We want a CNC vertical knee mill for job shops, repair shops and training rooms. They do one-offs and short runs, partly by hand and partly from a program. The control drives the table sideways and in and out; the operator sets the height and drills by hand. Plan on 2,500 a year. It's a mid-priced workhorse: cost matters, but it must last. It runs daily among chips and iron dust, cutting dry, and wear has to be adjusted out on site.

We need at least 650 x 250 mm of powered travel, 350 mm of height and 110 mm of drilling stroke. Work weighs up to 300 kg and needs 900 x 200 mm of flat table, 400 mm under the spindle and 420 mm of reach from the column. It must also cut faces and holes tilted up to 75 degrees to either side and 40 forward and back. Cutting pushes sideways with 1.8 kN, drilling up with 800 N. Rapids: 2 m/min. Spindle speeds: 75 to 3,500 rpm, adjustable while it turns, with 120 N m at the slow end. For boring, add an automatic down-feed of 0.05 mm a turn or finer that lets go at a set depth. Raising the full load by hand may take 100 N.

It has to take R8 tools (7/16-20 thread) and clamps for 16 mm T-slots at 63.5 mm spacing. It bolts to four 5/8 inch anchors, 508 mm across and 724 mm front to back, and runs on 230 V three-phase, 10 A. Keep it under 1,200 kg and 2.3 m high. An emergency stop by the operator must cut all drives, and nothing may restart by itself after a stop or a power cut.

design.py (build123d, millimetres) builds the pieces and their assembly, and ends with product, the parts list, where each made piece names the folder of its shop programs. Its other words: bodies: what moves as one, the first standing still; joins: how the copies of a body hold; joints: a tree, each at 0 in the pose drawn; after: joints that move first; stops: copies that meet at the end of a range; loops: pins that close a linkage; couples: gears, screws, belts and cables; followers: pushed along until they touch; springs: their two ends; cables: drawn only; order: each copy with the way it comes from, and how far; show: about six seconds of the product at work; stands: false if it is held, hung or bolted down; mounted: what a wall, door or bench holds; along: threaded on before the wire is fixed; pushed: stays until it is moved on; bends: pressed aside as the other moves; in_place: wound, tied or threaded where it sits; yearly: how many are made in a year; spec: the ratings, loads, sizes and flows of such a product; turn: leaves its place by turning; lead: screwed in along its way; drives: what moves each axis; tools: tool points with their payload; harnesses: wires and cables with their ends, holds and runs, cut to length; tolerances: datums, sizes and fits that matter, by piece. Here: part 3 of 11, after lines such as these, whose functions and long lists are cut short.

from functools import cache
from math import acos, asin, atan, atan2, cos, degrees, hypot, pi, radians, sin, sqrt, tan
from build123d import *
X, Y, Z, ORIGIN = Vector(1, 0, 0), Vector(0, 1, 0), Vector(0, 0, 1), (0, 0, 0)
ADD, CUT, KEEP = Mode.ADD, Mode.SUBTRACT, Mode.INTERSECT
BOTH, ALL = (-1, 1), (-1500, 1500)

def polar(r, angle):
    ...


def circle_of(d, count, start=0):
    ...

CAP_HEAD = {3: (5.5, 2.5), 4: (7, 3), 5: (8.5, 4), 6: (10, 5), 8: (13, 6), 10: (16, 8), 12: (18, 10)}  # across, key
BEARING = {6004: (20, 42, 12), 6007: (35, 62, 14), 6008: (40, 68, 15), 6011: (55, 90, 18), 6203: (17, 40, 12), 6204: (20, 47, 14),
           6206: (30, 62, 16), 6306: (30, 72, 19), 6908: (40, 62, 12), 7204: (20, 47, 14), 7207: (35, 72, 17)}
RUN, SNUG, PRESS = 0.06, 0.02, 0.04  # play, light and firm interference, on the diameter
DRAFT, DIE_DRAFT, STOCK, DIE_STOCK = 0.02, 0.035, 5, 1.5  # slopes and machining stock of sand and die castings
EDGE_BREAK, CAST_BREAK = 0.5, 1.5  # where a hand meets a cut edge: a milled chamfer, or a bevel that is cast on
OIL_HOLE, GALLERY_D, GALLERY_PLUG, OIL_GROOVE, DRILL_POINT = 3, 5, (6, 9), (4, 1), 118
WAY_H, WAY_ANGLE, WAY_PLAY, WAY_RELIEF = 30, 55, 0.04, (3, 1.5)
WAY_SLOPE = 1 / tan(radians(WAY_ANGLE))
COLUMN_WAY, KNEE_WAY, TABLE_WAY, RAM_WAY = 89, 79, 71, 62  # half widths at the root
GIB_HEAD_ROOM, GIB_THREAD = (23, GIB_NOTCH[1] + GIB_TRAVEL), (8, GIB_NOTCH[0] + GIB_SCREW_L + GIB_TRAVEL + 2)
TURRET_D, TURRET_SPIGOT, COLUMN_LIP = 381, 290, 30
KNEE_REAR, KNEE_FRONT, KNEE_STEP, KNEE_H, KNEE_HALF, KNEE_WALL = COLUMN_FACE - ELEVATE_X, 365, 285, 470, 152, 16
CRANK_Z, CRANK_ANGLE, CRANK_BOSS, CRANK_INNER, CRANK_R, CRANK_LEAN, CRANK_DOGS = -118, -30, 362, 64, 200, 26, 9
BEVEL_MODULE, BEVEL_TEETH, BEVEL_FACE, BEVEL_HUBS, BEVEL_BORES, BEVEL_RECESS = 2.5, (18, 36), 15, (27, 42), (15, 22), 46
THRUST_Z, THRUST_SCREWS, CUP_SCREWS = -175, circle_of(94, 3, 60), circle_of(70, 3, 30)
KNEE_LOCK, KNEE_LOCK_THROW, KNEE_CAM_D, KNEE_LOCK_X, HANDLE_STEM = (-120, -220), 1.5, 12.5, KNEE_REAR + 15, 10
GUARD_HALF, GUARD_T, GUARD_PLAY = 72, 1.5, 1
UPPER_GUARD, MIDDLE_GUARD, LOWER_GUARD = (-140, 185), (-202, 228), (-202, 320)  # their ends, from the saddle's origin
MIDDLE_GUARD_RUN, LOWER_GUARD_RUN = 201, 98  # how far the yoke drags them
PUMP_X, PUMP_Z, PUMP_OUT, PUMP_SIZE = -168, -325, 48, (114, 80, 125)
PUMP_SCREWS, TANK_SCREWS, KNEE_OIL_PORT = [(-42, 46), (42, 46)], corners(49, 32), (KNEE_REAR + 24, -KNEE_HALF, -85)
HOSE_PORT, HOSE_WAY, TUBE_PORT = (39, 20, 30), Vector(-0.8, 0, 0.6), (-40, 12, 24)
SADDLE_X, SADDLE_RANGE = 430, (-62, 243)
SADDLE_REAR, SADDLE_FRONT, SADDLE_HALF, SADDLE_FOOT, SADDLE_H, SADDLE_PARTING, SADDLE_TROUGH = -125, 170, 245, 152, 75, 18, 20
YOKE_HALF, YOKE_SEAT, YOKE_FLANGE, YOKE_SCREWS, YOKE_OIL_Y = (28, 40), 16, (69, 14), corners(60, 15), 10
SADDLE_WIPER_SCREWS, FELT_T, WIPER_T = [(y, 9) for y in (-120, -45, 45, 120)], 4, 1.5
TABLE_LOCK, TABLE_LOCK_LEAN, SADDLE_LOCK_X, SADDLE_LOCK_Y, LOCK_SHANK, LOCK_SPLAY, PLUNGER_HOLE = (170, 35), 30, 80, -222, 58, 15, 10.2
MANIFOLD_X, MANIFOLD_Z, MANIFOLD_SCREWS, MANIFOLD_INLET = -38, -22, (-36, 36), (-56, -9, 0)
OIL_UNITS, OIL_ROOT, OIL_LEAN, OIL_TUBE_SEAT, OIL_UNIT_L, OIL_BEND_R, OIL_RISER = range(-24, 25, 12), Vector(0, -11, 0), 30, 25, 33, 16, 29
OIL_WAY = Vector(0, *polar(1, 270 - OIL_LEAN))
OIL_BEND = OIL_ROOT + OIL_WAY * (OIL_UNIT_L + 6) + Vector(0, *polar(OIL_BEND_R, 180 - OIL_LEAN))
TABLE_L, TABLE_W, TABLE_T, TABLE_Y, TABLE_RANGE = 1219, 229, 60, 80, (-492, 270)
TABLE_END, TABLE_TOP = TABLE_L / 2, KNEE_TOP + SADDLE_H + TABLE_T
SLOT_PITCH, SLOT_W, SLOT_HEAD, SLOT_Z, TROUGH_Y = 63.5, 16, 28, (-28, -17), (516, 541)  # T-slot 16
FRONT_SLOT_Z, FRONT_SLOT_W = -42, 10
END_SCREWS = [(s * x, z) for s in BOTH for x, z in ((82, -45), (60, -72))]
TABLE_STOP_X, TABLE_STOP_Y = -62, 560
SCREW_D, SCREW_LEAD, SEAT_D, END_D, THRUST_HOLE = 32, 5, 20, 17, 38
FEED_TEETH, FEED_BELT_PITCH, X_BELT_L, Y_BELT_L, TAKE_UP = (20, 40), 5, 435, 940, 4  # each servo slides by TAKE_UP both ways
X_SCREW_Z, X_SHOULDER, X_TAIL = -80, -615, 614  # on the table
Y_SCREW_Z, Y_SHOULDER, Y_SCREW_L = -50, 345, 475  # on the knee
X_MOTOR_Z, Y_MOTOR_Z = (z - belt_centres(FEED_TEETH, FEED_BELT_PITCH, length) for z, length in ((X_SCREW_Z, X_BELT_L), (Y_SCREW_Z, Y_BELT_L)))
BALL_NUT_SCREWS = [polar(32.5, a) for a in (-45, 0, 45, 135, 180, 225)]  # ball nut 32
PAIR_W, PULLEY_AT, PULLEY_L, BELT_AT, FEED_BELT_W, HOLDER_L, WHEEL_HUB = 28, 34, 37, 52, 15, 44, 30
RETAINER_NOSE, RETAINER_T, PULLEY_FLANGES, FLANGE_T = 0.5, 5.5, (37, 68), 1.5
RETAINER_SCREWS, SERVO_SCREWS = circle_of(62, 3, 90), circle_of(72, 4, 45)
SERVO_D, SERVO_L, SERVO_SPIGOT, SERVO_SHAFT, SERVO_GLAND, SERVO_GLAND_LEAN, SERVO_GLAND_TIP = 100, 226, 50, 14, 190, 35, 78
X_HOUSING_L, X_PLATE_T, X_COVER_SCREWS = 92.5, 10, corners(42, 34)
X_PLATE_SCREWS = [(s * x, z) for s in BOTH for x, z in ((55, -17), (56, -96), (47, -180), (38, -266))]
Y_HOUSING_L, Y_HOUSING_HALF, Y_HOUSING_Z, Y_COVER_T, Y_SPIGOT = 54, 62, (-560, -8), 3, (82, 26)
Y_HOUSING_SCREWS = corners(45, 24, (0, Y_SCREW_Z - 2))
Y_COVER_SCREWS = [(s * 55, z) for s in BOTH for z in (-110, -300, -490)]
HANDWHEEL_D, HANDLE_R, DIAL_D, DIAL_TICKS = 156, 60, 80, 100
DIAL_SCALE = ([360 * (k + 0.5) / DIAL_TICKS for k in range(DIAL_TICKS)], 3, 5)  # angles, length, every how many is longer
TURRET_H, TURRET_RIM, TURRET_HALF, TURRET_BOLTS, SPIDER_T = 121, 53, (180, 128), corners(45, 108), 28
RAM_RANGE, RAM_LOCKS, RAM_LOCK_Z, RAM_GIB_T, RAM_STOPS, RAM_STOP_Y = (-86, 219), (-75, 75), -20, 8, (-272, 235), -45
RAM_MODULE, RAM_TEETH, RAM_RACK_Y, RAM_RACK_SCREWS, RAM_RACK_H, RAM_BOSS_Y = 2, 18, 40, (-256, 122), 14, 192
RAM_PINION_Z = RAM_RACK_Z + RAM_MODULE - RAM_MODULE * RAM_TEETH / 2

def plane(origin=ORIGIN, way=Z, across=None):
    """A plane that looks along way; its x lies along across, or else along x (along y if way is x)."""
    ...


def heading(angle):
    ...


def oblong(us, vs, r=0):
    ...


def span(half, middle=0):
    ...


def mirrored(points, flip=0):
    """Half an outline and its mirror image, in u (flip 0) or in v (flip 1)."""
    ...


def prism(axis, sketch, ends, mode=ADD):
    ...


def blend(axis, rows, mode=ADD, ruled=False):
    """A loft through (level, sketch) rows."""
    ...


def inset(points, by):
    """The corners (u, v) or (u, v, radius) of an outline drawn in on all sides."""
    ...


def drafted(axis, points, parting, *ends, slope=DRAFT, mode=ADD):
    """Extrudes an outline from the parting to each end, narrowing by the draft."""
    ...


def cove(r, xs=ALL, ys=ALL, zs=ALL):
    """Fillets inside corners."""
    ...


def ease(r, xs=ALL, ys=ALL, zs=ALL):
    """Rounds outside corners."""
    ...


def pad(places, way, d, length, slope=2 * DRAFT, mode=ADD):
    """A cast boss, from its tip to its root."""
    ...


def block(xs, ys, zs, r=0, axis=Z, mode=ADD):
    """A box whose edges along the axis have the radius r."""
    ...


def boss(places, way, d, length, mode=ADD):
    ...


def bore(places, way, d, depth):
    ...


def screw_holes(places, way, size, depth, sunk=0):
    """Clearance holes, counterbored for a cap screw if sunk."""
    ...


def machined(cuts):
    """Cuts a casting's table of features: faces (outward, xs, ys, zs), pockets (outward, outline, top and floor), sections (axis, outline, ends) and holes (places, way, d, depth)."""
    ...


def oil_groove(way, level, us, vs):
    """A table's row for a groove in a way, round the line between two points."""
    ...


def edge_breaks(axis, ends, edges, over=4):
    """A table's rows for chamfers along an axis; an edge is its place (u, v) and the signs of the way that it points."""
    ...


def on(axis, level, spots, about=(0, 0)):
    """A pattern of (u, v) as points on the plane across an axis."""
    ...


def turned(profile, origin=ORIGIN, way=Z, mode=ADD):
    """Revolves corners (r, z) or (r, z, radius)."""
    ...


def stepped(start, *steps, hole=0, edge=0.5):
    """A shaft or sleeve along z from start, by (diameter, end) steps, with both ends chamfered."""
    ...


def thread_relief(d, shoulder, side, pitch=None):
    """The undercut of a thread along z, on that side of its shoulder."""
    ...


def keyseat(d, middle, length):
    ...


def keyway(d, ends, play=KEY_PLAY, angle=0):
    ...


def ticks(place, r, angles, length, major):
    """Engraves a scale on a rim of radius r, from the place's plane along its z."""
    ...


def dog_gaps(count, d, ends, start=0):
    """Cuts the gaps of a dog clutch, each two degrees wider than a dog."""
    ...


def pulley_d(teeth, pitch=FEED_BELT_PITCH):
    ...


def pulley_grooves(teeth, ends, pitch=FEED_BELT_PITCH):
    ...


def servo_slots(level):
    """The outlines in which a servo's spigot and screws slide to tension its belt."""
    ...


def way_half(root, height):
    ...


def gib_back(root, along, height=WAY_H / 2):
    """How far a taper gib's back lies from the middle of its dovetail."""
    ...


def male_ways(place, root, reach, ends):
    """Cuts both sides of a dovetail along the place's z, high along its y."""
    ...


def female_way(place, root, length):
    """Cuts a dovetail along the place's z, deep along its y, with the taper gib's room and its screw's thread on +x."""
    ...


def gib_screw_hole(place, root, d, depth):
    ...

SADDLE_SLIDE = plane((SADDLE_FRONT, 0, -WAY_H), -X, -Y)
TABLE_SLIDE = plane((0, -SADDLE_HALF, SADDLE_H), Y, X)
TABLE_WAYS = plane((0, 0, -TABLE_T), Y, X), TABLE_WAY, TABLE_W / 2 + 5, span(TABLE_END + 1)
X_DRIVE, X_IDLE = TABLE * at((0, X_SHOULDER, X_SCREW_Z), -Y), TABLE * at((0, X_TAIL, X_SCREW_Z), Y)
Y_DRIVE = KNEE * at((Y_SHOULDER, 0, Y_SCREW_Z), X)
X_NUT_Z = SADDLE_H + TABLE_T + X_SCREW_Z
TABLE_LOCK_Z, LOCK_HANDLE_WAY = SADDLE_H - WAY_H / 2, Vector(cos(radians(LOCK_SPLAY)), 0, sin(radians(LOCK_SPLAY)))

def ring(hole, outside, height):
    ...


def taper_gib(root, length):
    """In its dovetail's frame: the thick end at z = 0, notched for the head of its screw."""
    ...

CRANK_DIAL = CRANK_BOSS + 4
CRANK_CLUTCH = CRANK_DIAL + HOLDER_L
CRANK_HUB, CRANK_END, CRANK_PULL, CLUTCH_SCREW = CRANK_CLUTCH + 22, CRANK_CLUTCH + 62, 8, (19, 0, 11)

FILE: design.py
CRANK_SEATS, CRANK_KEYS = [(CRANK_INNER, CRANK_INNER + BEARING[6004][2]), (CRANK_BOSS - BEARING[6204][2], CRANK_BOSS - 0.5)], [(BEVEL_BORES[0], 50, 20), (END_D, CRANK_DIAL + HOLDER_L / 2, 20), (END_D, CRANK_CLUTCH + 11, 20)]


def make_crank_shaft():
    inner, outer = CRANK_SEATS
    with BuildPart() as p:
        stepped(34, (BEVEL_BORES[0], inner[0]), (SEAT_D, inner[1]), (25, outer[0]), (SEAT_D, outer[1]), (END_D, CRANK_END))
        for seat in CRANK_KEYS:
            keyseat(*seat)
        bore((0, 0, CRANK_END), -Z, 8, 20)
    return p.part


def make_crank_bearing_cap():
    with BuildPart() as p:
        stepped(0, (84, 10), hole=40, edge=1)
        screw_holes(on(Z, 10, CUP_SCREWS), -Z, 5, 10, 5.5)
    return p.part


def make_crank_spacer():
    return ring(END_D + 0.1, 27, CRANK_DIAL - CRANK_BOSS)


@cache
def make_dial_holder():
    with BuildPart() as p:
        stepped(0, (27, 3), (38, 8), (30, HOLDER_L), hole=END_D)
        keyway(END_D, (0, HOLDER_L))
    return p.part


@cache
def make_dial():
    with BuildPart() as p:
        turned([(15.05, 0), (DIAL_D / 2, 0), (DIAL_D / 2, 11), (DIAL_D / 2 - 2, 11), (DIAL_D / 2 - 2, 18, 2), (15.05, 18)])
        ticks(Pos(), DIAL_D / 2, *DIAL_SCALE)
    return p.part


@cache
def make_dial_nut():
    with BuildPart() as p:
        turned([(15, 0), (27, 0), (27, 3), (22, 6, 2), (22, 16, 1.5), (15, 16)])
    return p.part


def make_crank_clutch():
    with BuildPart() as p:
        stepped(0, (38, 28), hole=END_D)
        dog_gaps(CRANK_DOGS, 38, (21.5, 28))
        keyway(END_D, (0, 28))
        bore(CLUTCH_SCREW, -X, 6, 12)
    return p.part


CRANK_OFFSET, CRANK_HUB_L, CRANK_DOG_START = 92, 40, 180 / CRANK_DOGS - CRANK_LEAN


def crank_form():
    """As cast, parted on y = 0."""
    arm = [(8, 21, 18, 10), (40, 25, 18, 10), (100, 50, 17, 10), (160, 76, 14, 9), (CRANK_R - 4, CRANK_OFFSET - 9, 11, 6)]  # radius, offset, half width, half thickness
    with BuildPart() as p:
        turned([(0, -3), (18.5, -2), (21, 10), (21, CRANK_HUB_L + 2, 7), (0, CRANK_HUB_L + 3)])
        blend(X, [(r, [(0, z - t), (w, z - t + 1, 4), (w, z + t - 1, 4), (0, z + t), (-w, z + t - 1, 4), (-w, z - t + 1, 4)]) for r, z, w, t in arm])
        turned([(0, -19), (14, -18, 4), (14, 2, 4), (0, 2.5)], (CRANK_R, 0, CRANK_OFFSET))
    return p.part


def make_knee_crank():
    with BuildPart() as p:
        add(crank_form())
        block(ALL, ALL, (0, CRANK_OFFSET), mode=KEEP)
        bore((0, 0, CRANK_HUB_L), Z, 42, 5)
        bore((0, 0, CRANK_HUB_L), -Z, 25, CRANK_PULL)  # it slides out of the dogs over the shaft's washer
        bore(ORIGIN, Z, END_D + 0.1, CRANK_HUB_L)
        dog_gaps(CRANK_DOGS, 30, (0, 6), CRANK_DOG_START)
        bore((CRANK_R, 0, CRANK_OFFSET), -Z, 10, 20)
    return p.part


def make_crank_handle():
    with BuildPart() as p:
        turned([(0, -15), (4, -15), (5, -14), (5, 0), (9, 0), (9, 4), (6, 14, 20), (7, 34, 60), (14, 72, 28), (8, 92, 6), (0, 93)])
        thread_relief(10, 0, -1)
    return p.part


KNEE_LOCK_L = KNEE_STEP - KNEE_LOCK_X
KNEE_LOCK_CAM, KNEE_LOCK_GROOVE, KNEE_LOCK_HUB, KNEE_LOCK_HANDLE = (-6.5, 11), span(3.1, KNEE_LOCK_L - 12), (KNEE_LOCK_L + 1, KNEE_LOCK_L + 40), KNEE_LOCK_L + 28


def make_knee_lock_shaft():
    """From the plunger's axis forward; the cam is the eccentric at its end."""
    with BuildPart() as p:
        stepped(KNEE_LOCK_CAM[1], (16 - RUN, KNEE_LOCK_GROOVE[0]), (11, KNEE_LOCK_GROOVE[1]), (16 - RUN, KNEE_LOCK_HUB[1]), edge=0)
        chamfer(p.edges().sort_by(Axis.Z)[-1], 0.5)
        boss((0, KNEE_LOCK_THROW, KNEE_LOCK_CAM[0]), Z, KNEE_CAM_D, KNEE_LOCK_CAM[1] - KNEE_LOCK_CAM[0])
        bore((8, 0, KNEE_LOCK_HANDLE), -X, HANDLE_STEM, 16)
    return p.part


def make_knee_lock_hub():
    """The handle's stem passes through it into the shaft."""
    with BuildPart() as p:
        stepped(KNEE_LOCK_HUB[0], (22, KNEE_LOCK_HUB[1]), hole=16)
        bore((11, 0, KNEE_LOCK_HANDLE), -X, HANDLE_STEM + 0.2, 11)
    return p.part


def slanted_end(length, half):
    """What is cut from a plunger, seen along y, to give its end the dovetail's slope."""
    return [(-half, length + half * WAY_SLOPE), (half, length - half * WAY_SLOPE), (half, length + 2 * half), (-half, length + 2 * half)]


KNEE_PLUNGER_L, CAM_SLOT = -KNEE_LOCK[0] - way_half(COLUMN_WAY, KNEE_LOCK_X - KNEE_REAR) - KNEE_LOCK_THROW / 2, oblong(span(KNEE_CAM_D / 2 + KNEE_LOCK_THROW + 0.25), span((KNEE_CAM_D + RUN) / 2), 6)


def make_knee_lock_plunger(cut=True):
    """From the cam's axis toward the column's dovetail, whose slope its end has."""
    with BuildPart() as p:
        stepped(-16, (20 - RUN, round(KNEE_PLUNGER_L) + 9))
        if cut:
            prism(Y, slanted_end(KNEE_PLUNGER_L, 11), span(11), CUT)
            prism(X, CAM_SLOT, span(11), CUT)
    return p.part


@cache
def make_lock_handle():
    """Its plain stem is driven into the shaft that it turns."""
    r = (HANDLE_STEM + PRESS) / 2
    with BuildPart() as p:
        turned([(0, -4), (r - 0.5, -4), (r, -3), (r, 11), (6, 11), (8, 112, 4), (0, 112)])
    return p.part


def make_oil_pump():
    length, width, _ = PUMP_SIZE
    with BuildPart() as p:
        block(span(length / 2), span(width / 2), (0, 8), 8)
        block(span(length / 2 - 4), (width / 2 - 2, PUMP_OUT), (0, 56), 4, Y)
        turned([(0, -100), (14, -100), (14, 8), (20, 8), (20, 22, 4), (11, 26), (11, 38), (0, 38)])
        turned([(0, 8), (13, 8), (13, 20, 3), (0, 20)], (-34, -14, 0))
        boss(TUBE_PORT, -Z, 11, 16)
        boss(HOSE_PORT, -HOSE_WAY, 10, 14)
        block((44, 55), span(6, HOSE_PORT[1]), (8, 28), 2)
        bore((0, 0, 38), -Z, 8.1, 110)
        bore((0, 0, -72), Z, 20.1, 36)
        screw_holes(on(Y, PUMP_OUT, PUMP_SCREWS), -Y, 6, 10)
        screw_holes(on(Z, 0, TANK_SCREWS), Z, 4, 8)
    return p.part


def make_oil_pump_plunger():
    with BuildPart() as p:
        stepped(-72, (20, -61), (8, 50), edge=0)
        turned([(0, -26), (6, -26, 3), (6, 26, 3), (0, 26)], (0, 0, 52), X)
    return p.part


def make_oil_tank():
    length, width, height = PUMP_SIZE
    with BuildPart() as p:
        block(span(length / 2), span(width / 2), (-height, 0), 8)
        fillet(p.edges().group_by(Axis.Z)[0], 5)
        block(span(length / 2 - 3), span(width / 2 - 3), (3 - height, 0), 5, mode=CUT)
        boss(on(Z, 0, TANK_SCREWS), -Z, 12, 20)
        bore(on(Z, 0, TANK_SCREWS), -Z, 4, 12)
    return p.part


# ---------------------------------------------------------------- Saddle and table


def chip_guard(ends, run=None):
    """One of three plates that overlap on the knee's mouth over the whole travel; run: how far the yoke drags it, if it doesn't ride on the yoke."""
    (rear, front), half = SADDLE_RANGE, YOKE_HALF[0]
    slot = (rear - half - GUARD_PLAY, front + half - run) if run else span(half + 0.15)
    with BuildPart() as p:
        block(ends, span(GUARD_HALF), (0, GUARD_T), 3)
        block(slot, span(YOKE_HALF[1] + 0.5), (0, GUARD_T), 1.5, mode=CUT)
    return p.part


def make_upper_chip_guard():
    return chip_guard(UPPER_GUARD)


def make_middle_chip_guard():
    return chip_guard(MIDDLE_GUARD, MIDDLE_GUARD_RUN)


def make_lower_chip_guard():
    return chip_guard(LOWER_GUARD, LOWER_GUARD_RUN)


def saddle_form():
    """As cast, parted level with the foot of the slope in front; the hollows for both ways and the table's screw are moulded."""
    rear, front, half, low, top = SADDLE_REAR - STOCK, SADDLE_FRONT + STOCK, SADDLE_HALF + STOCK, -WAY_H - 4, SADDLE_H + 4
    with BuildPart() as p:
        drafted(Z, mirrored([(rear, -half, 20), (SADDLE_FRONT - 20, -half, 12), (front, -SADDLE_FOOT + 28)], 1), SADDLE_PARTING, low, top)
        for s in BOTH:
            prism(X, [(s * y, z, r) for y, z, r in ((SADDLE_FOOT, low - 1, 0), (SADDLE_FOOT + 1, -8, 6), (half + 5, 3, 0), (half + 5, low - 1, 0))], ALL, CUT)
        prism(Y, [(SADDLE_FRONT - 36, top + 1), (front + 1, SADDLE_PARTING - 2), (front + 1, top + 1)], ALL, CUT)
        drafted(Z, oblong(span(15, SADDLE_LOCK_X), (SADDLE_LOCK_FACE - 4, -SADDLE_FOOT + 10), 4), 10, -29)
        cove(3)
        prism(X, mirrored([(KNEE_WAY - 4, low - 1), (KNEE_WAY - 6, -3, 6)]), ALL, CUT)
        prism(Y, mirrored([(42, SADDLE_TROUGH, 3), (44, SADDLE_FLOOR + 4, 3), (TABLE_WAY - 6, SADDLE_FLOOR + 4, 6), (TABLE_WAY - 4, top + 1)]), ALL, CUT)
    return p.part


# The five metering units feed, from the rear: the table's rear way, the knee's right way, both ball nuts, the knee's left way, the table's front way
SADDLE_FLOOR, SADDLE_LOCK_FACE, GALLERY_Z, GALLERY_X = SADDLE_H - WAY_H - 1, -SADDLE_FOOT - 46, MANIFOLD_Z + OIL_RISER + 3, [MANIFOLD_X + x for x in OIL_UNITS]
CROSS_Y, KNEE_WAY_OIL, TABLE_WAY_OIL = -66, 116, (-104, 108)
SADDLE_HOLLOWS = [(xs, ys) for xs in ((-112, -78), (98, 144)) for ys in ((-215, CROSS_Y - 10), (CROSS_Y + 10, 215))]
WAY_DRILL_LEAN = 20  # keeps the drillings to the knee's ways clear of the dovetail's corners
WAY_DRILL_TOP = KNEE_WAY_OIL + (WAY_H + GALLERY_Z) * tan(radians(WAY_DRILL_LEAN))
GALLERY_ENDS = (CROSS_Y, WAY_DRILL_TOP, YOKE_OIL_Y, -WAY_DRILL_TOP, CROSS_Y)
SADDLE_PLUGS = [*(((x, -SADDLE_HALF, GALLERY_Z), Y) for x in GALLERY_X), ((SADDLE_REAR, CROSS_Y, GALLERY_Z), X), ((SADDLE_FRONT, CROSS_Y, GALLERY_Z), -X)]
TUBE_MOUTHS, LOCK_MOUTHS = [(x, OIL_BEND.Y - OIL_BEND_R - SADDLE_FOOT, -3) for x in GALLERY_X], [(SADDLE_LOCK_X, SADDLE_LOCK_FACE, -WAY_H / 2), (SADDLE_FRONT - 32, TABLE_LOCK[1], TABLE_LOCK_Z)]
TABLE_WAY_DRILLINGS = [((x, CROSS_Y + (SADDLE_H - GALLERY_Z) * tan(radians(WAY_DRILL_LEAN)), SADDLE_H), Vector(0, *polar(1, 270 - WAY_DRILL_LEAN)), 5,
                        (SADDLE_H - GALLERY_Z) / cos(radians(WAY_DRILL_LEAN))) for x in TABLE_WAY_OIL]
SADDLE_FRONT_HOLES, SADDLE_WING_Z = [(SADDLE_FRONT - 32, y, SADDLE_H - 9) for y in (-85, -20)], 2
SADDLE_CUTS = {
    "faces": [(Z, ALL, ALL, (SADDLE_H, 200)), (-Z, ALL, ALL, (-100, -WAY_H)), (X, (SADDLE_FRONT, 300), ALL, ALL), (-X, (-300, SADDLE_REAR), ALL, ALL),
              (Y, ALL, (SADDLE_HALF, 400), ALL), (-Y, ALL, (-400, -SADDLE_HALF), ALL)],
    "sections": [*edge_breaks(Y, span(SADDLE_HALF + 1), [(SADDLE_REAR, SADDLE_H, -1, 1)]),
                 *edge_breaks(X, (SADDLE_REAR - 1, SADDLE_FRONT + 1), [(SADDLE_FOOT, -WAY_H, 1, -1), *((s * SADDLE_HALF, z, s, j) for s in BOTH for z, j in ((SADDLE_WING_Z, -1), (SADDLE_H, 1)))]),
                 *edge_breaks(X, (SADDLE_REAR - 1, SADDLE_LOCK_X - 25), [(-SADDLE_FOOT, -WAY_H, -1, -1)])],
    "pockets": [(-Z, oblong(span(70, MANIFOLD_X), (-SADDLE_FOOT - 24, -SADDLE_FOOT), 10), (-WAY_H, MANIFOLD_Z + 10)),
                (-Z, oblong(span(28, SADDLE_LOCK_X), (SADDLE_LOCK_FACE - 24, SADDLE_LOCK_FACE), 10), (-WAY_H, -3)),
                (Z, oblong(span(24), span(30, SADDLE_HALF), 8), (SADDLE_H, SADDLE_TROUGH - 6)),  # room for the dial
                (Z, oblong(span(YOKE_FLANGE[0] + 2), span(32), 6), (SADDLE_H, YOKE_SEAT)), (Z, oblong(span(YOKE_HALF[0] + 2), span(YOKE_HALF[1] + 2), 5), (SADDLE_H, -5)),
                *((Z, oblong(span(8, TABLE_STOP_X), sorted((TABLE_Y + move + s * (TABLE_STOP_Y - CAP_HEAD[8][0] / 2), s * (SADDLE_HALF + 10))), 7), (SADDLE_H, SADDLE_FLOOR - 9))
                  for s, move in zip(BOTH, TABLE_RANGE[::-1])),
                *(oil_groove(Z, SADDLE_H, (x, x), span(SADDLE_HALF - 30)) for x in TABLE_WAY_OIL),
                *(oil_groove(-Z, -WAY_H, (SADDLE_REAR + 25, SADDLE_FRONT - 25), (y, y)) for y in span(KNEE_WAY_OIL))],
    "drilled": [*(((x, -SADDLE_HALF, GALLERY_Z), Y, GALLERY_D, SADDLE_HALF + y + 2) for x, y in zip(GALLERY_X, GALLERY_ENDS)),
                (*SADDLE_PLUGS[5], GALLERY_D, GALLERY_X[0] - SADDLE_REAR + 2), (*SADDLE_PLUGS[6], GALLERY_D, SADDLE_FRONT - GALLERY_X[4] + 2),
                *(((GALLERY_X[2 - s], s * KNEE_WAY_OIL, -WAY_H), Vector(0, *polar(1, 90 - s * WAY_DRILL_LEAN)), 4, (WAY_H + GALLERY_Z) / cos(radians(WAY_DRILL_LEAN))) for s in BOTH),
                ((GALLERY_X[2], YOKE_OIL_Y, YOKE_SEAT), -Z, 2.5, YOKE_SEAT - GALLERY_Z),
                (Vector(LOCK_MOUTHS[0]) + Y * 40, Y, PLUNGER_HOLE, 64), (Vector(LOCK_MOUTHS[1]) - X * 32, -X, PLUNGER_HOLE, 20)],
    "bored": [((SADDLE_FRONT, *LOCK_MOUTHS[1][1:]), -X, 23, 32), ([Vector(s) + X * 12 for s in SADDLE_FRONT_HOLES], -X, 14, 12),
              gib_screw_hole(SADDLE_SLIDE, KNEE_WAY, *GIB_HEAD_ROOM), gib_screw_hole(TABLE_SLIDE, TABLE_WAY, *GIB_HEAD_ROOM)],
    "reamed": [(TUBE_MOUTHS, Z, 4, GALLERY_Z + 3)],
    "tapped": [(on(Z, YOKE_SEAT, YOKE_SCREWS), -Z, 8, YOKE_SEAT + 4), (LOCK_MOUTHS[0], Y, 12, 40), (LOCK_MOUTHS[1], -X, 12, 32),
               (on(X, SADDLE_FRONT, SADDLE_WIPER_SCREWS), -X, 5, 15), (on(X, SADDLE_REAR, SADDLE_WIPER_SCREWS), X, 5, 15),
               ([(MANIFOLD_X + x, -SADDLE_FOOT, MANIFOLD_Z) for x in MANIFOLD_SCREWS], Y, 5, 16), (SADDLE_FRONT_HOLES, -X, 10, 16),
               *((*plug, *GALLERY_PLUG) for plug in SADDLE_PLUGS)],
}


def saddle_core(xs, ys):
    """A hollow in one cheek, open under the wing."""
    end = max(ys, key=abs)
    with BuildPart() as p:
        block(xs, ys, (17, 34), 6, Y)
        ease(4)
        block(span((xs[1] - xs[0]) / 2 - 2, sum(xs) / 2), sorted((0.78 * end, 0.99 * end)), (-20, 24), 6)
    return p.part


def make_saddle():
    with BuildPart() as p:
        add(saddle_form())
        add([saddle_core(*hollow) for hollow in SADDLE_HOLLOWS], mode=CUT)
        female_way(SADDLE_SLIDE, KNEE_WAY, SADDLE_FRONT - SADDLE_REAR)
        female_way(TABLE_SLIDE, TABLE_WAY, 2 * SADDLE_HALF)
        machined(SADDLE_CUTS)
        machined({"drilled": TABLE_WAY_DRILLINGS})
    return p.part


def make_saddle_gib():
    return taper_gib(KNEE_WAY, SADDLE_FRONT - SADDLE_REAR)


def make_table_gib():
    return taper_gib(TABLE_WAY, 2 * SADDLE_HALF)


def saddle_wiper_outline(gap=0.5):
    return mirrored([(way_half(KNEE_WAY, WAY_H) + 2 * gap, gap), (KNEE_WAY + 2 * gap, gap - WAY_H), (134, gap - WAY_H), (134, 17, 5)])


def saddle_wiper(thickness, rim, edge=0):
    with BuildPart() as p:
        prism(Z, rim, (0, thickness))
        if edge:
            chamfer(p.edges().group_by(Axis.Z)[-1], edge)
        screw_holes(on(Z, 0, SADDLE_WIPER_SCREWS), Z, 5, thickness)
    return p.part


def make_saddle_felt():
    return saddle_wiper(FELT_T, saddle_wiper_outline(0))


def make_saddle_wiper_plate():
    return saddle_wiper(WIPER_T, saddle_wiper_outline(), EDGE_BREAK)


@cache
def make_lock_bolt():
    """Origin on the handle's axis."""
    with BuildPart() as p:
        stepped(-LOCK_SHANK, (12, -12), (22, 10), edge=1)
        bore(LOCK_HANDLE_WAY * -5.5, LOCK_HANDLE_WAY, HANDLE_STEM, 22)
        bore(LOCK_HANDLE_WAY * 11, LOCK_HANDLE_WAY, 13, 6)
    return p.part


def lock_plunger(length, cut=True):
    """Along z from the bolt's tip, in the core hole of its thread; its end has the dovetail's slope and is longest on -x."""
    with BuildPart() as p:
        stepped(0, (PLUNGER_HOLE - 0.2, round(length) + 5))
        if cut:
            prism(Y, slanted_end(length, 7), span(7), CUT)
    return p.part


SADDLE_PLUNGER_L = -SADDLE_LOCK_Y - LOCK_SHANK - gib_back(KNEE_WAY, SADDLE_FRONT - SADDLE_LOCK_X - 4)
TABLE_PLUNGER_L = TABLE_LOCK[0] - LOCK_SHANK - gib_back(TABLE_WAY, SADDLE_HALF + TABLE_LOCK[1] - 4)


def make_saddle_lock_plunger():
    return lock_plunger(SADDLE_PLUNGER_L)


def make_table_lock_plunger():
    return lock_plunger(TABLE_PLUNGER_L)


def make_oil_manifold():
    """Its back lies on y = 0; five metering units lean out of it."""
    with BuildPart() as p:
        block(span(44), (-18, 0), span(9), 2, X)
        for x in OIL_UNITS:
            turned([(0, 0), (5.5, 0), (5.5, 20), (4, 20), (4, 24), (5, 24), (5, OIL_UNIT_L, 1), (2, OIL_UNIT_L), (2, OIL_TUBE_SEAT), (0, OIL_TUBE_SEAT)], OIL_ROOT + X * x, OIL_WAY)
        boss(MANIFOLD_INLET, X, 12, 12)
        screw_holes([(x, 0, 0) for x in MANIFOLD_SCREWS], -Y, 5, 18)
    return p.part


@cache
def make_oil_tube():
    """From a metering unit round and up into the saddle."""
    start, bend, riser = OIL_ROOT + OIL_WAY * OIL_TUBE_SEAT, OIL_ROOT + OIL_WAY * (OIL_UNIT_L + 6), OIL_BEND - Y * OIL_BEND_R
    with BuildPart() as p:
        with BuildLine() as way:
            Line(start, bend)
            ThreePointArc(bend, OIL_BEND - Z * OIL_BEND_R, riser)
            Line(riser, (0, riser.Y, OIL_RISER))
        with BuildSketch(plane(start, OIL_WAY)):
            Circle(2)
            Circle(1.4, mode=CUT)
        sweep(path=way.line)
    return p.part


def make_oil_elbow():
    with BuildPart() as p:
        stepped(-8, (8, 0))
        block(span(6), span(6), (0, 15), 1)
        boss((0, 0, 9), X, 10, 20)
    return p.part


YOKE_Z, YOKE_TOP, BALL_NUT_D = (Y_SCREW_Z - 32, X_NUT_Z + 32), YOKE_SEAT + YOKE_FLANGE[1], 50  # nut housing 32
# Oil rises into the groove and port of the upper nut until it wets the screw, and spills from there down to the lower nut's groove
YOKE_PLUG, YOKE_INLET, YOKE_INLET_LEAN = (22, YOKE_OIL_Y, YOKE_Z[0]), (GALLERY_X[2] - 3, YOKE_OIL_Y, YOKE_SEAT - 3), 45
YOKE_INLET_WAY = Z.rotate(Axis.Y, YOKE_INLET_LEAN)
YOKE_DRILLINGS = [(YOKE_INLET, YOKE_INLET_WAY, 4, 38), (YOKE_PLUG, Z, GALLERY_D, X_NUT_Z - YOKE_Z[0] - 4)]
YOKE_SPOT_FACE = (YOKE_INLET, YOKE_INLET_WAY, 7, 8)  # the slanted drill starts square on it


def yoke_form():
    (short, wide), flange, stock = YOKE_HALF, YOKE_FLANGE[0], 3
    with BuildPart() as p:
        drafted(Y, oblong(span(short + stock), (YOKE_Z[0], YOKE_SEAT - 1), 4), 0, *span(wide - 1))
        drafted(Y, mirrored([(flange, YOKE_SEAT - stock, 2), (flange, YOKE_TOP, 3), (wide + 1, YOKE_TOP, 4), (wide + 1, YOKE_Z[1], 8)]), 0, *span(short + 2))
        for s in BOTH:
            pad((0, s * (short + 3), X_NUT_Z), Y * -s, BALL_NUT_D - 6, short - 2, -0.1, CUT)
        cove(4, zs=span(BALL_NUT_D / 2, X_NUT_Z))
    return p.part


def make_nut_yoke():
    short = YOKE_HALF[0]
    with BuildPart() as p:
        add(yoke_form())
        block(ALL, (-60, -short), (YOKE_SEAT - 4, YOKE_Z[1] + 1), mode=CUT)
        for s in BOTH:
            block(sorted((s * short, s * 100)), ALL, (YOKE_Z[0] - 1, YOKE_SEAT), mode=CUT)
        bore((short, 0, Y_SCREW_Z), -X, BALL_NUT_D, 2 * short)
        bore(on(X, short, BALL_NUT_SCREWS, (0, Y_SCREW_Z)), -X, 8, 18)
        bore((0, -short, X_NUT_Z), Y, BALL_NUT_D, 2 * short + 3)
        bore(on(Y, -short, BALL_NUT_SCREWS, (0, X_NUT_Z)), Y, 8, 18)
        screw_holes(on(Z, YOKE_TOP, YOKE_SCREWS), -Z, 8, YOKE_FLANGE[1], 8)
        machined({"drilled": YOKE_DRILLINGS, "bored": [YOKE_SPOT_FACE], "tapped": [(YOKE_PLUG, Z, *GALLERY_PLUG)]})
    return p.part


def table_form():
    """As cast, parted at the top; the channel for the screw is moulded."""
    low, bar = -TABLE_T - WAY_H - STOCK, way_half(TABLE_WAY, WAY_H) + STOCK
    with BuildPart() as p:
        drafted(Z, oblong(span(TABLE_W / 2 + STOCK + 1), span(TABLE_END + STOCK + 1), 4), STOCK, -TABLE_T - STOCK)
        with BuildPart():
            prism(Y, mirrored([(bar + 8, -TABLE_T), (bar + 8, -TABLE_T - STOCK), (bar, -TABLE_T - STOCK, 6), (bar - 1, low)]), ALL)
            drafted(Z, oblong(ALL, span(TABLE_END + STOCK - 1)), -TABLE_T, low, mode=KEEP)
        prism(Y, mirrored([(44, -45, 8), (46, low - 1)]), ALL, CUT)
    return p.part


T_SLOT = mirrored([(SLOT_HEAD / 2, SLOT_Z[0]), (SLOT_HEAD / 2, SLOT_Z[1]), (SLOT_W / 2, SLOT_Z[1]), (SLOT_W / 2, -0.5), (SLOT_W / 2 + 1, 0.5)])  # T-slot 16
TABLE_BREAKS = [*edge_breaks(Y, span(TABLE_END + 1), [edge for s in BOTH for edge in ((s * TABLE_W / 2, -TABLE_T, s, -1), (TABLE_W / 2, FRONT_SLOT_Z + s * FRONT_SLOT_W / 2, 1, -s))]),
                *edge_breaks(X, span(TABLE_W / 2 + 1), [edge for s in BOTH for edge in ((s * TABLE_END, 0, s, 1), (s * TABLE_END, -TABLE_T - WAY_H, s, -1))]),
                *(row for i in BOTH for row in edge_breaks(X, sorted((i * (TABLE_WAY + 5), i * (TABLE_W / 2 + 1))), [(s * TABLE_END, -TABLE_T, s, -1) for s in BOTH])),
                *edge_breaks(X, span(SLOT_PITCH), [edge for s in BOTH for edge in ((s * TROUGH_Y[0], 0, s, 1), (s * TROUGH_Y[1], 0, -s, 1))]),
                *edge_breaks(Z, (SLOT_Z[1] - 1, 1), [(k * SLOT_PITCH + i * SLOT_W / 2, j * TABLE_END, -i, j) for k in (-1, 0, 1) for i in BOTH for j in BOTH]),
                *edge_breaks(Z, (-TABLE_T - 1, 1), [(i * TABLE_W / 2, j * TABLE_END, i, j) for i in BOTH for j in BOTH])]
TABLE_CUTS = {
    "faces": [(Z, ALL, ALL, (0, 50)), (-Z, ALL, ALL, (-150, -TABLE_T - WAY_H)), (X, (TABLE_W / 2, 200), ALL, ALL), (-X, (-200, -TABLE_W / 2), ALL, ALL),
              (Y, ALL, (TABLE_END, 700), ALL), (-Y, ALL, (-700, -TABLE_END), ALL)],
    "sections": [(Y, section, span(TABLE_END + 1)) for section in (
        *([(x + k * SLOT_PITCH, z) for x, z in T_SLOT] for k in (-1, 0, 1)),
        *([(s * (TABLE_W / 2 + x), z) for x, z in ((-2, 1), (1, -2), (1, 1))] for s in BOTH),
        [(TABLE_W / 2 + x, z + FRONT_SLOT_Z) for x, z in mirrored([(1, -FRONT_SLOT_W / 2), (-6, -FRONT_SLOT_W / 2), (-6, -9), (-13, -9)], 1)])] + TABLE_BREAKS,
    "pockets": [(Z, oblong(span(86), sorted(s * y for y in TROUGH_Y), 10), (0, SLOT_Z[0] - 3)) for s in BOTH],
    "tapped": [*((on(Y, s * TABLE_END, END_SCREWS), Y * -s, 8, 20) for s in BOTH), ([(TABLE_STOP_X, s * TABLE_STOP_Y, -TABLE_T - WAY_H) for s in BOTH], Z, 8, 22)],
}


def make_table():
    with BuildPart() as p:
        add(table_form())
        male_ways(*TABLE_WAYS)
        machined(TABLE_CUTS)
    return p.part


# ---------------------------------------------------------------- Feed drives

WHEEL_AT = PULLEY_AT + PULLEY_L + HOLDER_L
PULLEY_RIM, SERVO_PULLEY_SCREW = span(10, BELT_AT - PULLEY_AT), (13, 0, -16)
IDLE_WHEEL_AT = BEARING[6204][2] + HOLDER_L
X_FAR = X_SHOULDER - X_TAIL - IDLE_WHEEL_AT - WHEEL_HUB


def make_y_ball_screw():
    end = WHEEL_AT + WHEEL_HUB
    with BuildPart() as p:
        stepped(-Y_SCREW_L, (SCREW_D, -10), (27, 0), (SEAT_D, PULLEY_AT - 0.5), (END_D, end - 1), (12, end + 15))
        keyseat(END_D, BELT_AT, 20)
        keyseat(END_D, WHEEL_AT + WHEEL_HUB / 2, 20)
    return p.part


def make_x_ball_screw():
    tail, end = X_SHOULDER - X_TAIL, PULLEY_AT + PULLEY_L
    with BuildPart() as p:
        stepped(X_FAR - 15, (12, X_FAR + 1), (END_D, tail - 13.5), (SEAT_D, tail), (27, tail + 10), (SCREW_D, -10), (27, 0), (SEAT_D, PULLEY_AT - 0.5), (END_D, end - 1), (12, end + 15))
        keyseat(END_D, BELT_AT, 20)
        keyseat(END_D, X_FAR + WHEEL_HUB / 2, 20)
    return p.part

@cache
def make_ball_nut(groove):
    """groove: how far behind the flange its oil groove and port lie."""
    with BuildPart() as p:  # ball nut 32
        stepped(-54, (50 - 0.02, 0), (80, 12), hole=SCREW_D + 0.1)
        block(span(41), span(31), (-54, 12), mode=KEEP)
        turned(oblong((BALL_NUT_D / 2 - 1.5, BALL_NUT_D / 2), span(2.5, -groove)), mode=CUT)
        bore((0, 0, -groove), -Y, OIL_HOLE, BALL_NUT_D / 2)
        screw_holes(on(Z, 0, BALL_NUT_SCREWS), Z, 8, 12)
    return p.part


def y_housing_outline(wall=0):
    half = Y_HOUSING_HALF - wall
    return mirrored([(half, Y_HOUSING_Z[0] + wall, half - 1), (half, Y_HOUSING_Z[1] - wall / 2, 5)])


Y_FLOOR, Y_SEATS = Y_SHOULDER + PAIR_W - KNEE_FRONT, [oblong(span(52.5), span(38, Y_SCREW_Z), 9), oblong(span(36), span(36 + TAKE_UP, Y_MOTOR_Z), 9)]


def y_housing_form():
    """Origin on the knee's front face, level with the knee's top; parted at the back."""
    top = Y_HOUSING_L + DIE_STOCK
    with BuildPart() as room:
        drafted(X, y_housing_outline(9), top, Y_FLOOR + DIE_STOCK, slope=DIE_DRAFT)
        pad(on(X, top, Y_COVER_SCREWS), -X, 11, top, DIE_DRAFT, CUT)
        ease(2, xs=(0, top - 1))
    with BuildPart() as p:
        drafted(X, inset(y_housing_outline(), -1), -DIE_STOCK, top)
        pad((-Y_SPIGOT[1], 0, Y_SCREW_Z), X, Y_SPIGOT[0] + 2 * DIE_STOCK, Y_SPIGOT[1], DIE_DRAFT)
        add(room.part, mode=CUT)
        pad((Y_FLOOR + 2, 0, Y_SCREW_Z), -X, 35, 32, -DIE_DRAFT, CUT)
    return p.part


def make_y_drive_housing():
    with BuildPart() as p:
        block((0, Y_HOUSING_L), ALL, ALL)
        boss((0, 0, Y_SCREW_Z), -X, Y_SPIGOT[0] - RUN, Y_SPIGOT[1] + 1)
        add(y_housing_form(), mode=KEEP)
        for seat in Y_SEATS:
            prism(X, seat, (Y_FLOOR, Y_HOUSING_L), CUT)
        bore((Y_FLOOR, 0, Y_SCREW_Z), -X, BEARING[7204][1], PAIR_W)
        bore((Y_FLOOR, 0, Y_SCREW_Z), -X, THRUST_HOLE, PAIR_W + 12)
        bore(on(X, Y_FLOOR, RETAINER_SCREWS, (0, Y_SCREW_Z)), -X, 5, 15)
        for slot in servo_slots(Y_MOTOR_Z):
            prism(X, slot, (0, Y_FLOOR), CUT)
        screw_holes(on(X, 0, Y_HOUSING_SCREWS), X, 8, Y_FLOOR)
        bore(on(X, Y_HOUSING_L, Y_COVER_SCREWS), -X, 4, 13)
    return p.part


def make_y_belt_cover():
    with BuildPart() as p:
        prism(Z, y_housing_outline(), (0, Y_COVER_T))
        chamfer(p.edges().group_by(Axis.Z)[-1], EDGE_BREAK)
        bore((0, Y_SCREW_Z, 0), Z, 41, Y_COVER_T)
        screw_holes(on(Z, 0, Y_COVER_SCREWS), Z, 4, Y_COVER_T)
    return p.part


X_HOUSING_OUTLINE = mirrored([(54, -280, 26), (54, -110, 14), (93, -78, 14), (93, -40, 12), (62, -6, 8)])
X_FLOOR, X_HOUSING_PARTING, END_FLANGE, END_BOSS = X_SHOULDER - PAIR_W + TABLE_END, -20, 15, 24
X_DRAINS = on(Y, X_HOUSING_PARTING, [(0, -128), (0, -168)])
X_WINDOW, X_COVER_Y = oblong(span(33), span(36, X_MOTOR_Z), 12), X_HOUSING_PARTING - TABLE_END  # the belt is hooked on and the servo clamped through it


def x_housing_form():
    """Origin on the table's left end, level with its top; parted at the back of the belt's case."""
    face, parting = -X_HOUSING_L - DIE_STOCK, X_HOUSING_PARTING
    widest = inset(X_HOUSING_OUTLINE, -1.5)
    with BuildPart() as p:
        drafted(Y, widest, parting, face)
        drafted(Y, mirrored([(56, -112, 8), *widest[2:5]]), parting, DIE_STOCK, slope=DIE_DRAFT)
        drafted(Y, oblong(span(108), (-TABLE_T, -26), 6), parting, DIE_STOCK, slope=DIE_DRAFT)
        drafted(Y, mirrored([(41, -262, 24), (41, -130), (45, -100), (45, -26, 20)]), face, X_FLOOR - DIE_STOCK, slope=DIE_DRAFT, mode=CUT)
        cove(4, ys=span(0.1, X_FLOOR - DIE_STOCK))
        for s in BOTH:
            pad((0, parting, X_SCREW_Z), Y * s, 32, 24, DIE_DRAFT, CUT)
    return p.part


def make_x_drive_housing():
    seat = (0, X_FLOOR, X_SCREW_Z)
    with BuildPart() as p:
        add(x_housing_form())
        block(ALL, (-X_HOUSING_L, 0), ALL, mode=KEEP)
        bore(seat, -Y, 76, 10)
        bore(seat, Y, BEARING[7204][1], PAIR_W)
        bore(seat, Y, THRUST_HOLE, -X_FLOOR)
        bore(on(Y, X_FLOOR, RETAINER_SCREWS, (0, X_SCREW_Z)), Y, 5, 15)
        screw_holes(on(Y, -X_HOUSING_L, END_SCREWS), Y, 8, X_HOUSING_L, X_HOUSING_L - END_FLANGE)
        screw_holes(X_DRAINS, -Y, 6, 18)
        prism(Y, X_WINDOW, (X_HOUSING_PARTING, X_FLOOR - 8), CUT)
        bore(on(Y, X_HOUSING_PARTING, X_COVER_SCREWS, (0, X_MOTOR_Z)), -Y, 4, 12)
        bore(on(Y, -X_HOUSING_L, X_PLATE_SCREWS), Y, 5, 16)
    return p.part


def make_x_motor_plate():
    with BuildPart() as p:
        prism(Z, X_HOUSING_OUTLINE, (0, X_PLATE_T))
        fillet(p.edges().group_by(Axis.Z)[-1], 2)
        for slot in servo_slots(X_MOTOR_Z):
            prism(Z, slot, (0, X_PLATE_T), CUT)
        screw_holes(on(Z, X_PLATE_T, X_PLATE_SCREWS), -Z, 5, X_PLATE_T, 5)
    return p.part


def make_x_belt_cover():
    with BuildPart() as p:
        block(span(48), span(42), (0, Y_COVER_T), 8)
        screw_holes(on(Z, 0, [*X_COVER_SCREWS, (0, 33)]), Z, 4, Y_COVER_T)  # the last hole drains
    return p.part


def end_bracket_form():
    """Origin on the table's right end, level with its top; parted on the face that is bolted on."""
    with BuildPart() as p:
        drafted(Y, mirrored([(70, -86, 8), (70, 2 - TABLE_T, 3), (100, 2 - TABLE_T, 8), (100, -30, 10)]), -DIE_STOCK, END_FLANGE + DIE_STOCK, slope=DIE_DRAFT)
        pad((0, END_BOSS, X_SCREW_Z), -Y, 66, END_BOSS + DIE_STOCK, DIE_DRAFT)
        cove(3, ys=span(0.1, END_FLANGE + DIE_STOCK))
        pad((0, END_BOSS, X_SCREW_Z), -Y, BEARING[6204][1] - 2 * DIE_STOCK, END_BOSS + DIE_STOCK, -DIE_DRAFT, CUT)
    return p.part


def make_table_end_bracket():
    with BuildPart() as p:
        add(end_bracket_form())
        block(ALL, (-5, 0), ALL, mode=CUT)
        bore((0, 0, X_SCREW_Z), Y, BEARING[6204][1], END_BOSS)
        screw_holes(on(Y, END_FLANGE + 2, END_SCREWS), -Y, 8, END_FLANGE + 2, 2)
    return p.part


@cache
def make_bearing_retainer():
    with BuildPart() as p:
        stepped(0, (46, RETAINER_NOSE), (74, RETAINER_T), hole=39, edge=0)  # its nose clamps the outer rings before its plate can seat
        chamfer(p.faces().sort_by(Axis.Z)[-1].outer_wire().edges(), 0.2)
        screw_holes(on(Z, 0, RETAINER_SCREWS), Z, 5, RETAINER_T)
    return p.part


@cache
def make_screw_pulley():
    with BuildPart() as p:
        stepped(0, (30, PULLEY_RIM[0] - FLANGE_T), (PULLEY_FLANGES[1], PULLEY_RIM[0]), (pulley_d(FEED_TEETH[1]), PULLEY_RIM[1]), (30, PULLEY_L), hole=END_D)
        pulley_grooves(FEED_TEETH[1], PULLEY_RIM)
        keyway(END_D, (0, PULLEY_L))
    return p.part


@cache
def make_servo_pulley():
    """Origin in the belt's middle plane."""
    with BuildPart() as p:
        stepped(-22, (26, -10 - FLANGE_T), (PULLEY_FLANGES[0], -10), (pulley_d(FEED_TEETH[0]), 10), (22, 15), hole=SERVO_SHAFT)
        pulley_grooves(FEED_TEETH[0], span(10))
        bore(SERVO_PULLEY_SCREW, -X, 5, 13)
    return p.part


def pulley_flange(seat, outside):
    """Pressed on against the teeth, once these are cut."""
    with BuildPart() as p:
        stepped(0, (outside, FLANGE_T), (seat + 7, 4.5), hole=seat - 1.5 * PRESS, edge=0.3)
    return p.part


@cache
def make_servo_pulley_flange():
    return pulley_flange(22, PULLEY_FLANGES[0])


@cache
def make_screw_pulley_flange():
    return pulley_flange(30, PULLEY_FLANGES[1])


SERVO_GLAND_WAY = heading(-90 - SERVO_GLAND_LEAN)


@cache
def make_servo_case():
    """The face lies on z = 0 and y is up; the amplifier's box stands beside the motor on +x and joins the encoder's cap."""
    r, cap = SERVO_D / 2, 64 - SERVO_L
    with BuildPart() as p:
        turned([(0, -SERVO_L), (r + 1, -SERVO_L, 3), (r + 1, cap), (r - 1, cap), (r - 1, -14), (r + 1, -14), (r + 1, 0, 1), (SERVO_SPIGOT / 2 - 0.02, 0), (SERVO_SPIGOT / 2 - 0.02, 3), (0, 3)])
        prism(Z, mirrored([(-8, -48), (24, -60, 20), (70, -60)], 1), (2 - SERVO_L, cap))
        block((58, 116), span(60), (2 - SERVO_L, -22), 3)
        turned([(0, 46), (13, 46), (13, 62), (10, 62), (10, 65), (12, 65), (12, SERVO_GLAND_TIP, 3), (0, SERVO_GLAND_TIP)], (0, 0, -SERVO_GLAND), SERVO_GLAND_WAY)
        bore(on(Z, -SERVO_L, circle_of(86, 4)), Z, 9, 3)  # the cap's sunk screws
        boss(on(Z, 0.5 - SERVO_L, circle_of(86, 4)), Z, 7, 3)
        bore((0, 0, 3), -Z, SERVO_SHAFT + 0.1, 43)
        bore(on(Z, 0, SERVO_SCREWS), -Z, 6, 14)
    return p.part


@cache
def make_servo_shaft():
    with BuildPart() as p:
        stepped(-40, (SERVO_SHAFT, 50))
        block((SERVO_SHAFT / 2 - 1, 9), span(7), (8, 50), mode=CUT)
    return p.part


HANDLE_SEAT, HANDLE_HINGE, WHEEL_PARTING = (-HANDLE_R, 0, 47), 14, 21
WHEEL_HANDLES = [Y_DRIVE * Pos(Z=WHEEL_AT) * Pos(HANDLE_SEAT), X_IDLE * Pos(Z=IDLE_WHEEL_AT) * Pos(HANDLE_SEAT)]


def handwheel_form():
    r = HANDWHEEL_D / 2
    with BuildPart() as p:
        turned([(0, -DIE_STOCK), (20, -DIE_STOCK), (22, 10, 4), (r - 12, 15), (r - 0.5, 15, 5), (r, WHEEL_PARTING), (r - 1, 46, 5), (r - 10, 46, 3), (r - 12, 23, 5), (24, 18, 3),
                (19.5, WHEEL_HUB + DIE_STOCK), (0, WHEEL_HUB + DIE_STOCK)])
        pad(HANDLE_SEAT, -Z, 20, 28)
        cove(2)
        for s in BOTH:
            pad((0, 0, WHEEL_PARTING), Z * s, END_D - 5, 24, DIE_DRAFT, CUT)
    return p.part


@cache
def make_handwheel():
    with BuildPart() as p:
        add(handwheel_form())
        block(ALL, ALL, (-5, 0), mode=CUT)
        bore((0, 0, WHEEL_HUB), Z, 42, 5)
        bore(ORIGIN, Z, END_D, WHEEL_HUB)
        keyway(END_D, (0, WHEEL_HUB))
        bore(HANDLE_SEAT, -Z, 8, 20)
    return p.part


@cache
def make_wheel_handle():
    """The grip of a fold-away handle: it lies flat across the wheel while the control runs the axis."""
    with BuildPart() as p:
        turned([(0, HANDLE_HINGE - 6), (8.5, HANDLE_HINGE - 6, 2), (11, 60, 40), (10, 76, 5), (0, 76)])
        block(span(12), span(3.05), (0, HANDLE_HINGE + 5.5), mode=CUT)
        bore((0, -12, HANDLE_HINGE), Y, 4.05, 24)
    return p.part


@cache
def make_wheel_handle_hinge():
    with BuildPart() as p:
        stepped(-12, (8, 0), (16, 3))
        prism(Y, mirrored([(5, 3), (5, HANDLE_HINGE + 5, 5)]), span(3))
        boss((0, -8, HANDLE_HINGE), Y, 4, 16)
    return p.part


# ---------------------------------------------------------------- Turret and ram


def spider_form(stock=3):
    with BuildPart() as p:
        turned([(0, stock), (159 + stock * DRAFT, stock), (159 - 10 * DRAFT, -10), (135, -SPIDER_T), (0, -SPIDER_T)])
        drafted(Z, mirrored([(62, -170), (62, -85, 10), (28, -45, 20), (28, 45, 20), (62, 85, 10), (62, 170)]), 3, -SPIDER_T - 1, mode=KEEP)
    return p.part


def make_spider():
    with BuildPart() as p:
        add(spider_form(0))
        bore(on(Z, 0, TURRET_BOLTS), -Z, 12, SPIDER_T)
    return p.part


def turret_form():
    """As cast, parted on top of the rim."""
    (long, wide), r = TURRET_HALF, TURRET_BAND + 3
    with BuildPart() as lug:
        drafted(Z, oblong(span(40), (wide - 10, RAM_BOSS_Y + STOCK)), TURRET_RIM, 30, TURRET_H)
        prism(Y, mirrored([(22, TURRET_PINION - 32), (33, TURRET_RIM), (32, TURRET_PINION + 32, 31)]), ALL, KEEP)
    with BuildPart() as p:
        turned([(0, -14), (TURRET_SPIGOT / 2 + 3, -14), (TURRET_SPIGOT / 2 + 4, -4, 3), (r - 1.2, -4), (r, TURRET_RIM), (wide - 12, TURRET_RIM + 64), (0, TURRET_RIM + 64)])
        drafted(Z, oblong(span(long + 1), span(wide + 1), 7), TURRET_RIM, TURRET_H + 4)
        cove(12, xs=span(wide))
        add(lug.part)
        prism(X, mirrored([(RAM_WAY - 6, TURRET_FLOOR + 4, 6), (RAM_WAY - 4, TURRET_H + 5)]), ALL, CUT)
    return p.part


def turret_core():
    with BuildPart() as p:
        turned([(0, -15), (132, -15), (128, 28, 30), (104, 68, 20), (0, 68)])
    return p.part


TURRET_FLOOR, TURRET_PINION, TURRET_BAND = TURRET_H - WAY_H - 1, TURRET_H + RAM_PINION_Z, TURRET_D / 2 - 3.5
TURRET_FOOT = [(TURRET_SPIGOT / 2 - 1, -10), (TURRET_SPIGOT / 2 - 0.05, -9), (TURRET_SPIGOT / 2 - 0.05, 0), (TURRET_BAND - EDGE_BREAK, 0), (TURRET_BAND, EDGE_BREAK),
               (TURRET_BAND, 12), (TURRET_BAND + 3, 37)]
TURRET_TOP_HALF = [half + 1 - (TURRET_H - TURRET_RIM) * DRAFT for half in TURRET_HALF]
TURRET_SCALE = (Pos(), TURRET_BAND, range(45, 136, 5), 6, 3)
RAM_LOCK_MOUTHS = {s: [(x, s * (TURRET_HALF[1] + 1), TURRET_H + RAM_LOCK_Z) for x in RAM_LOCKS] for s in BOTH}
TURRET_BREAKS = [row for axis, half in zip((Y, X), TURRET_TOP_HALF) for row in edge_breaks(axis, span(TURRET_HALF[axis == Y] + 2), [(s * half, TURRET_H, s, 1) for s in BOTH])]
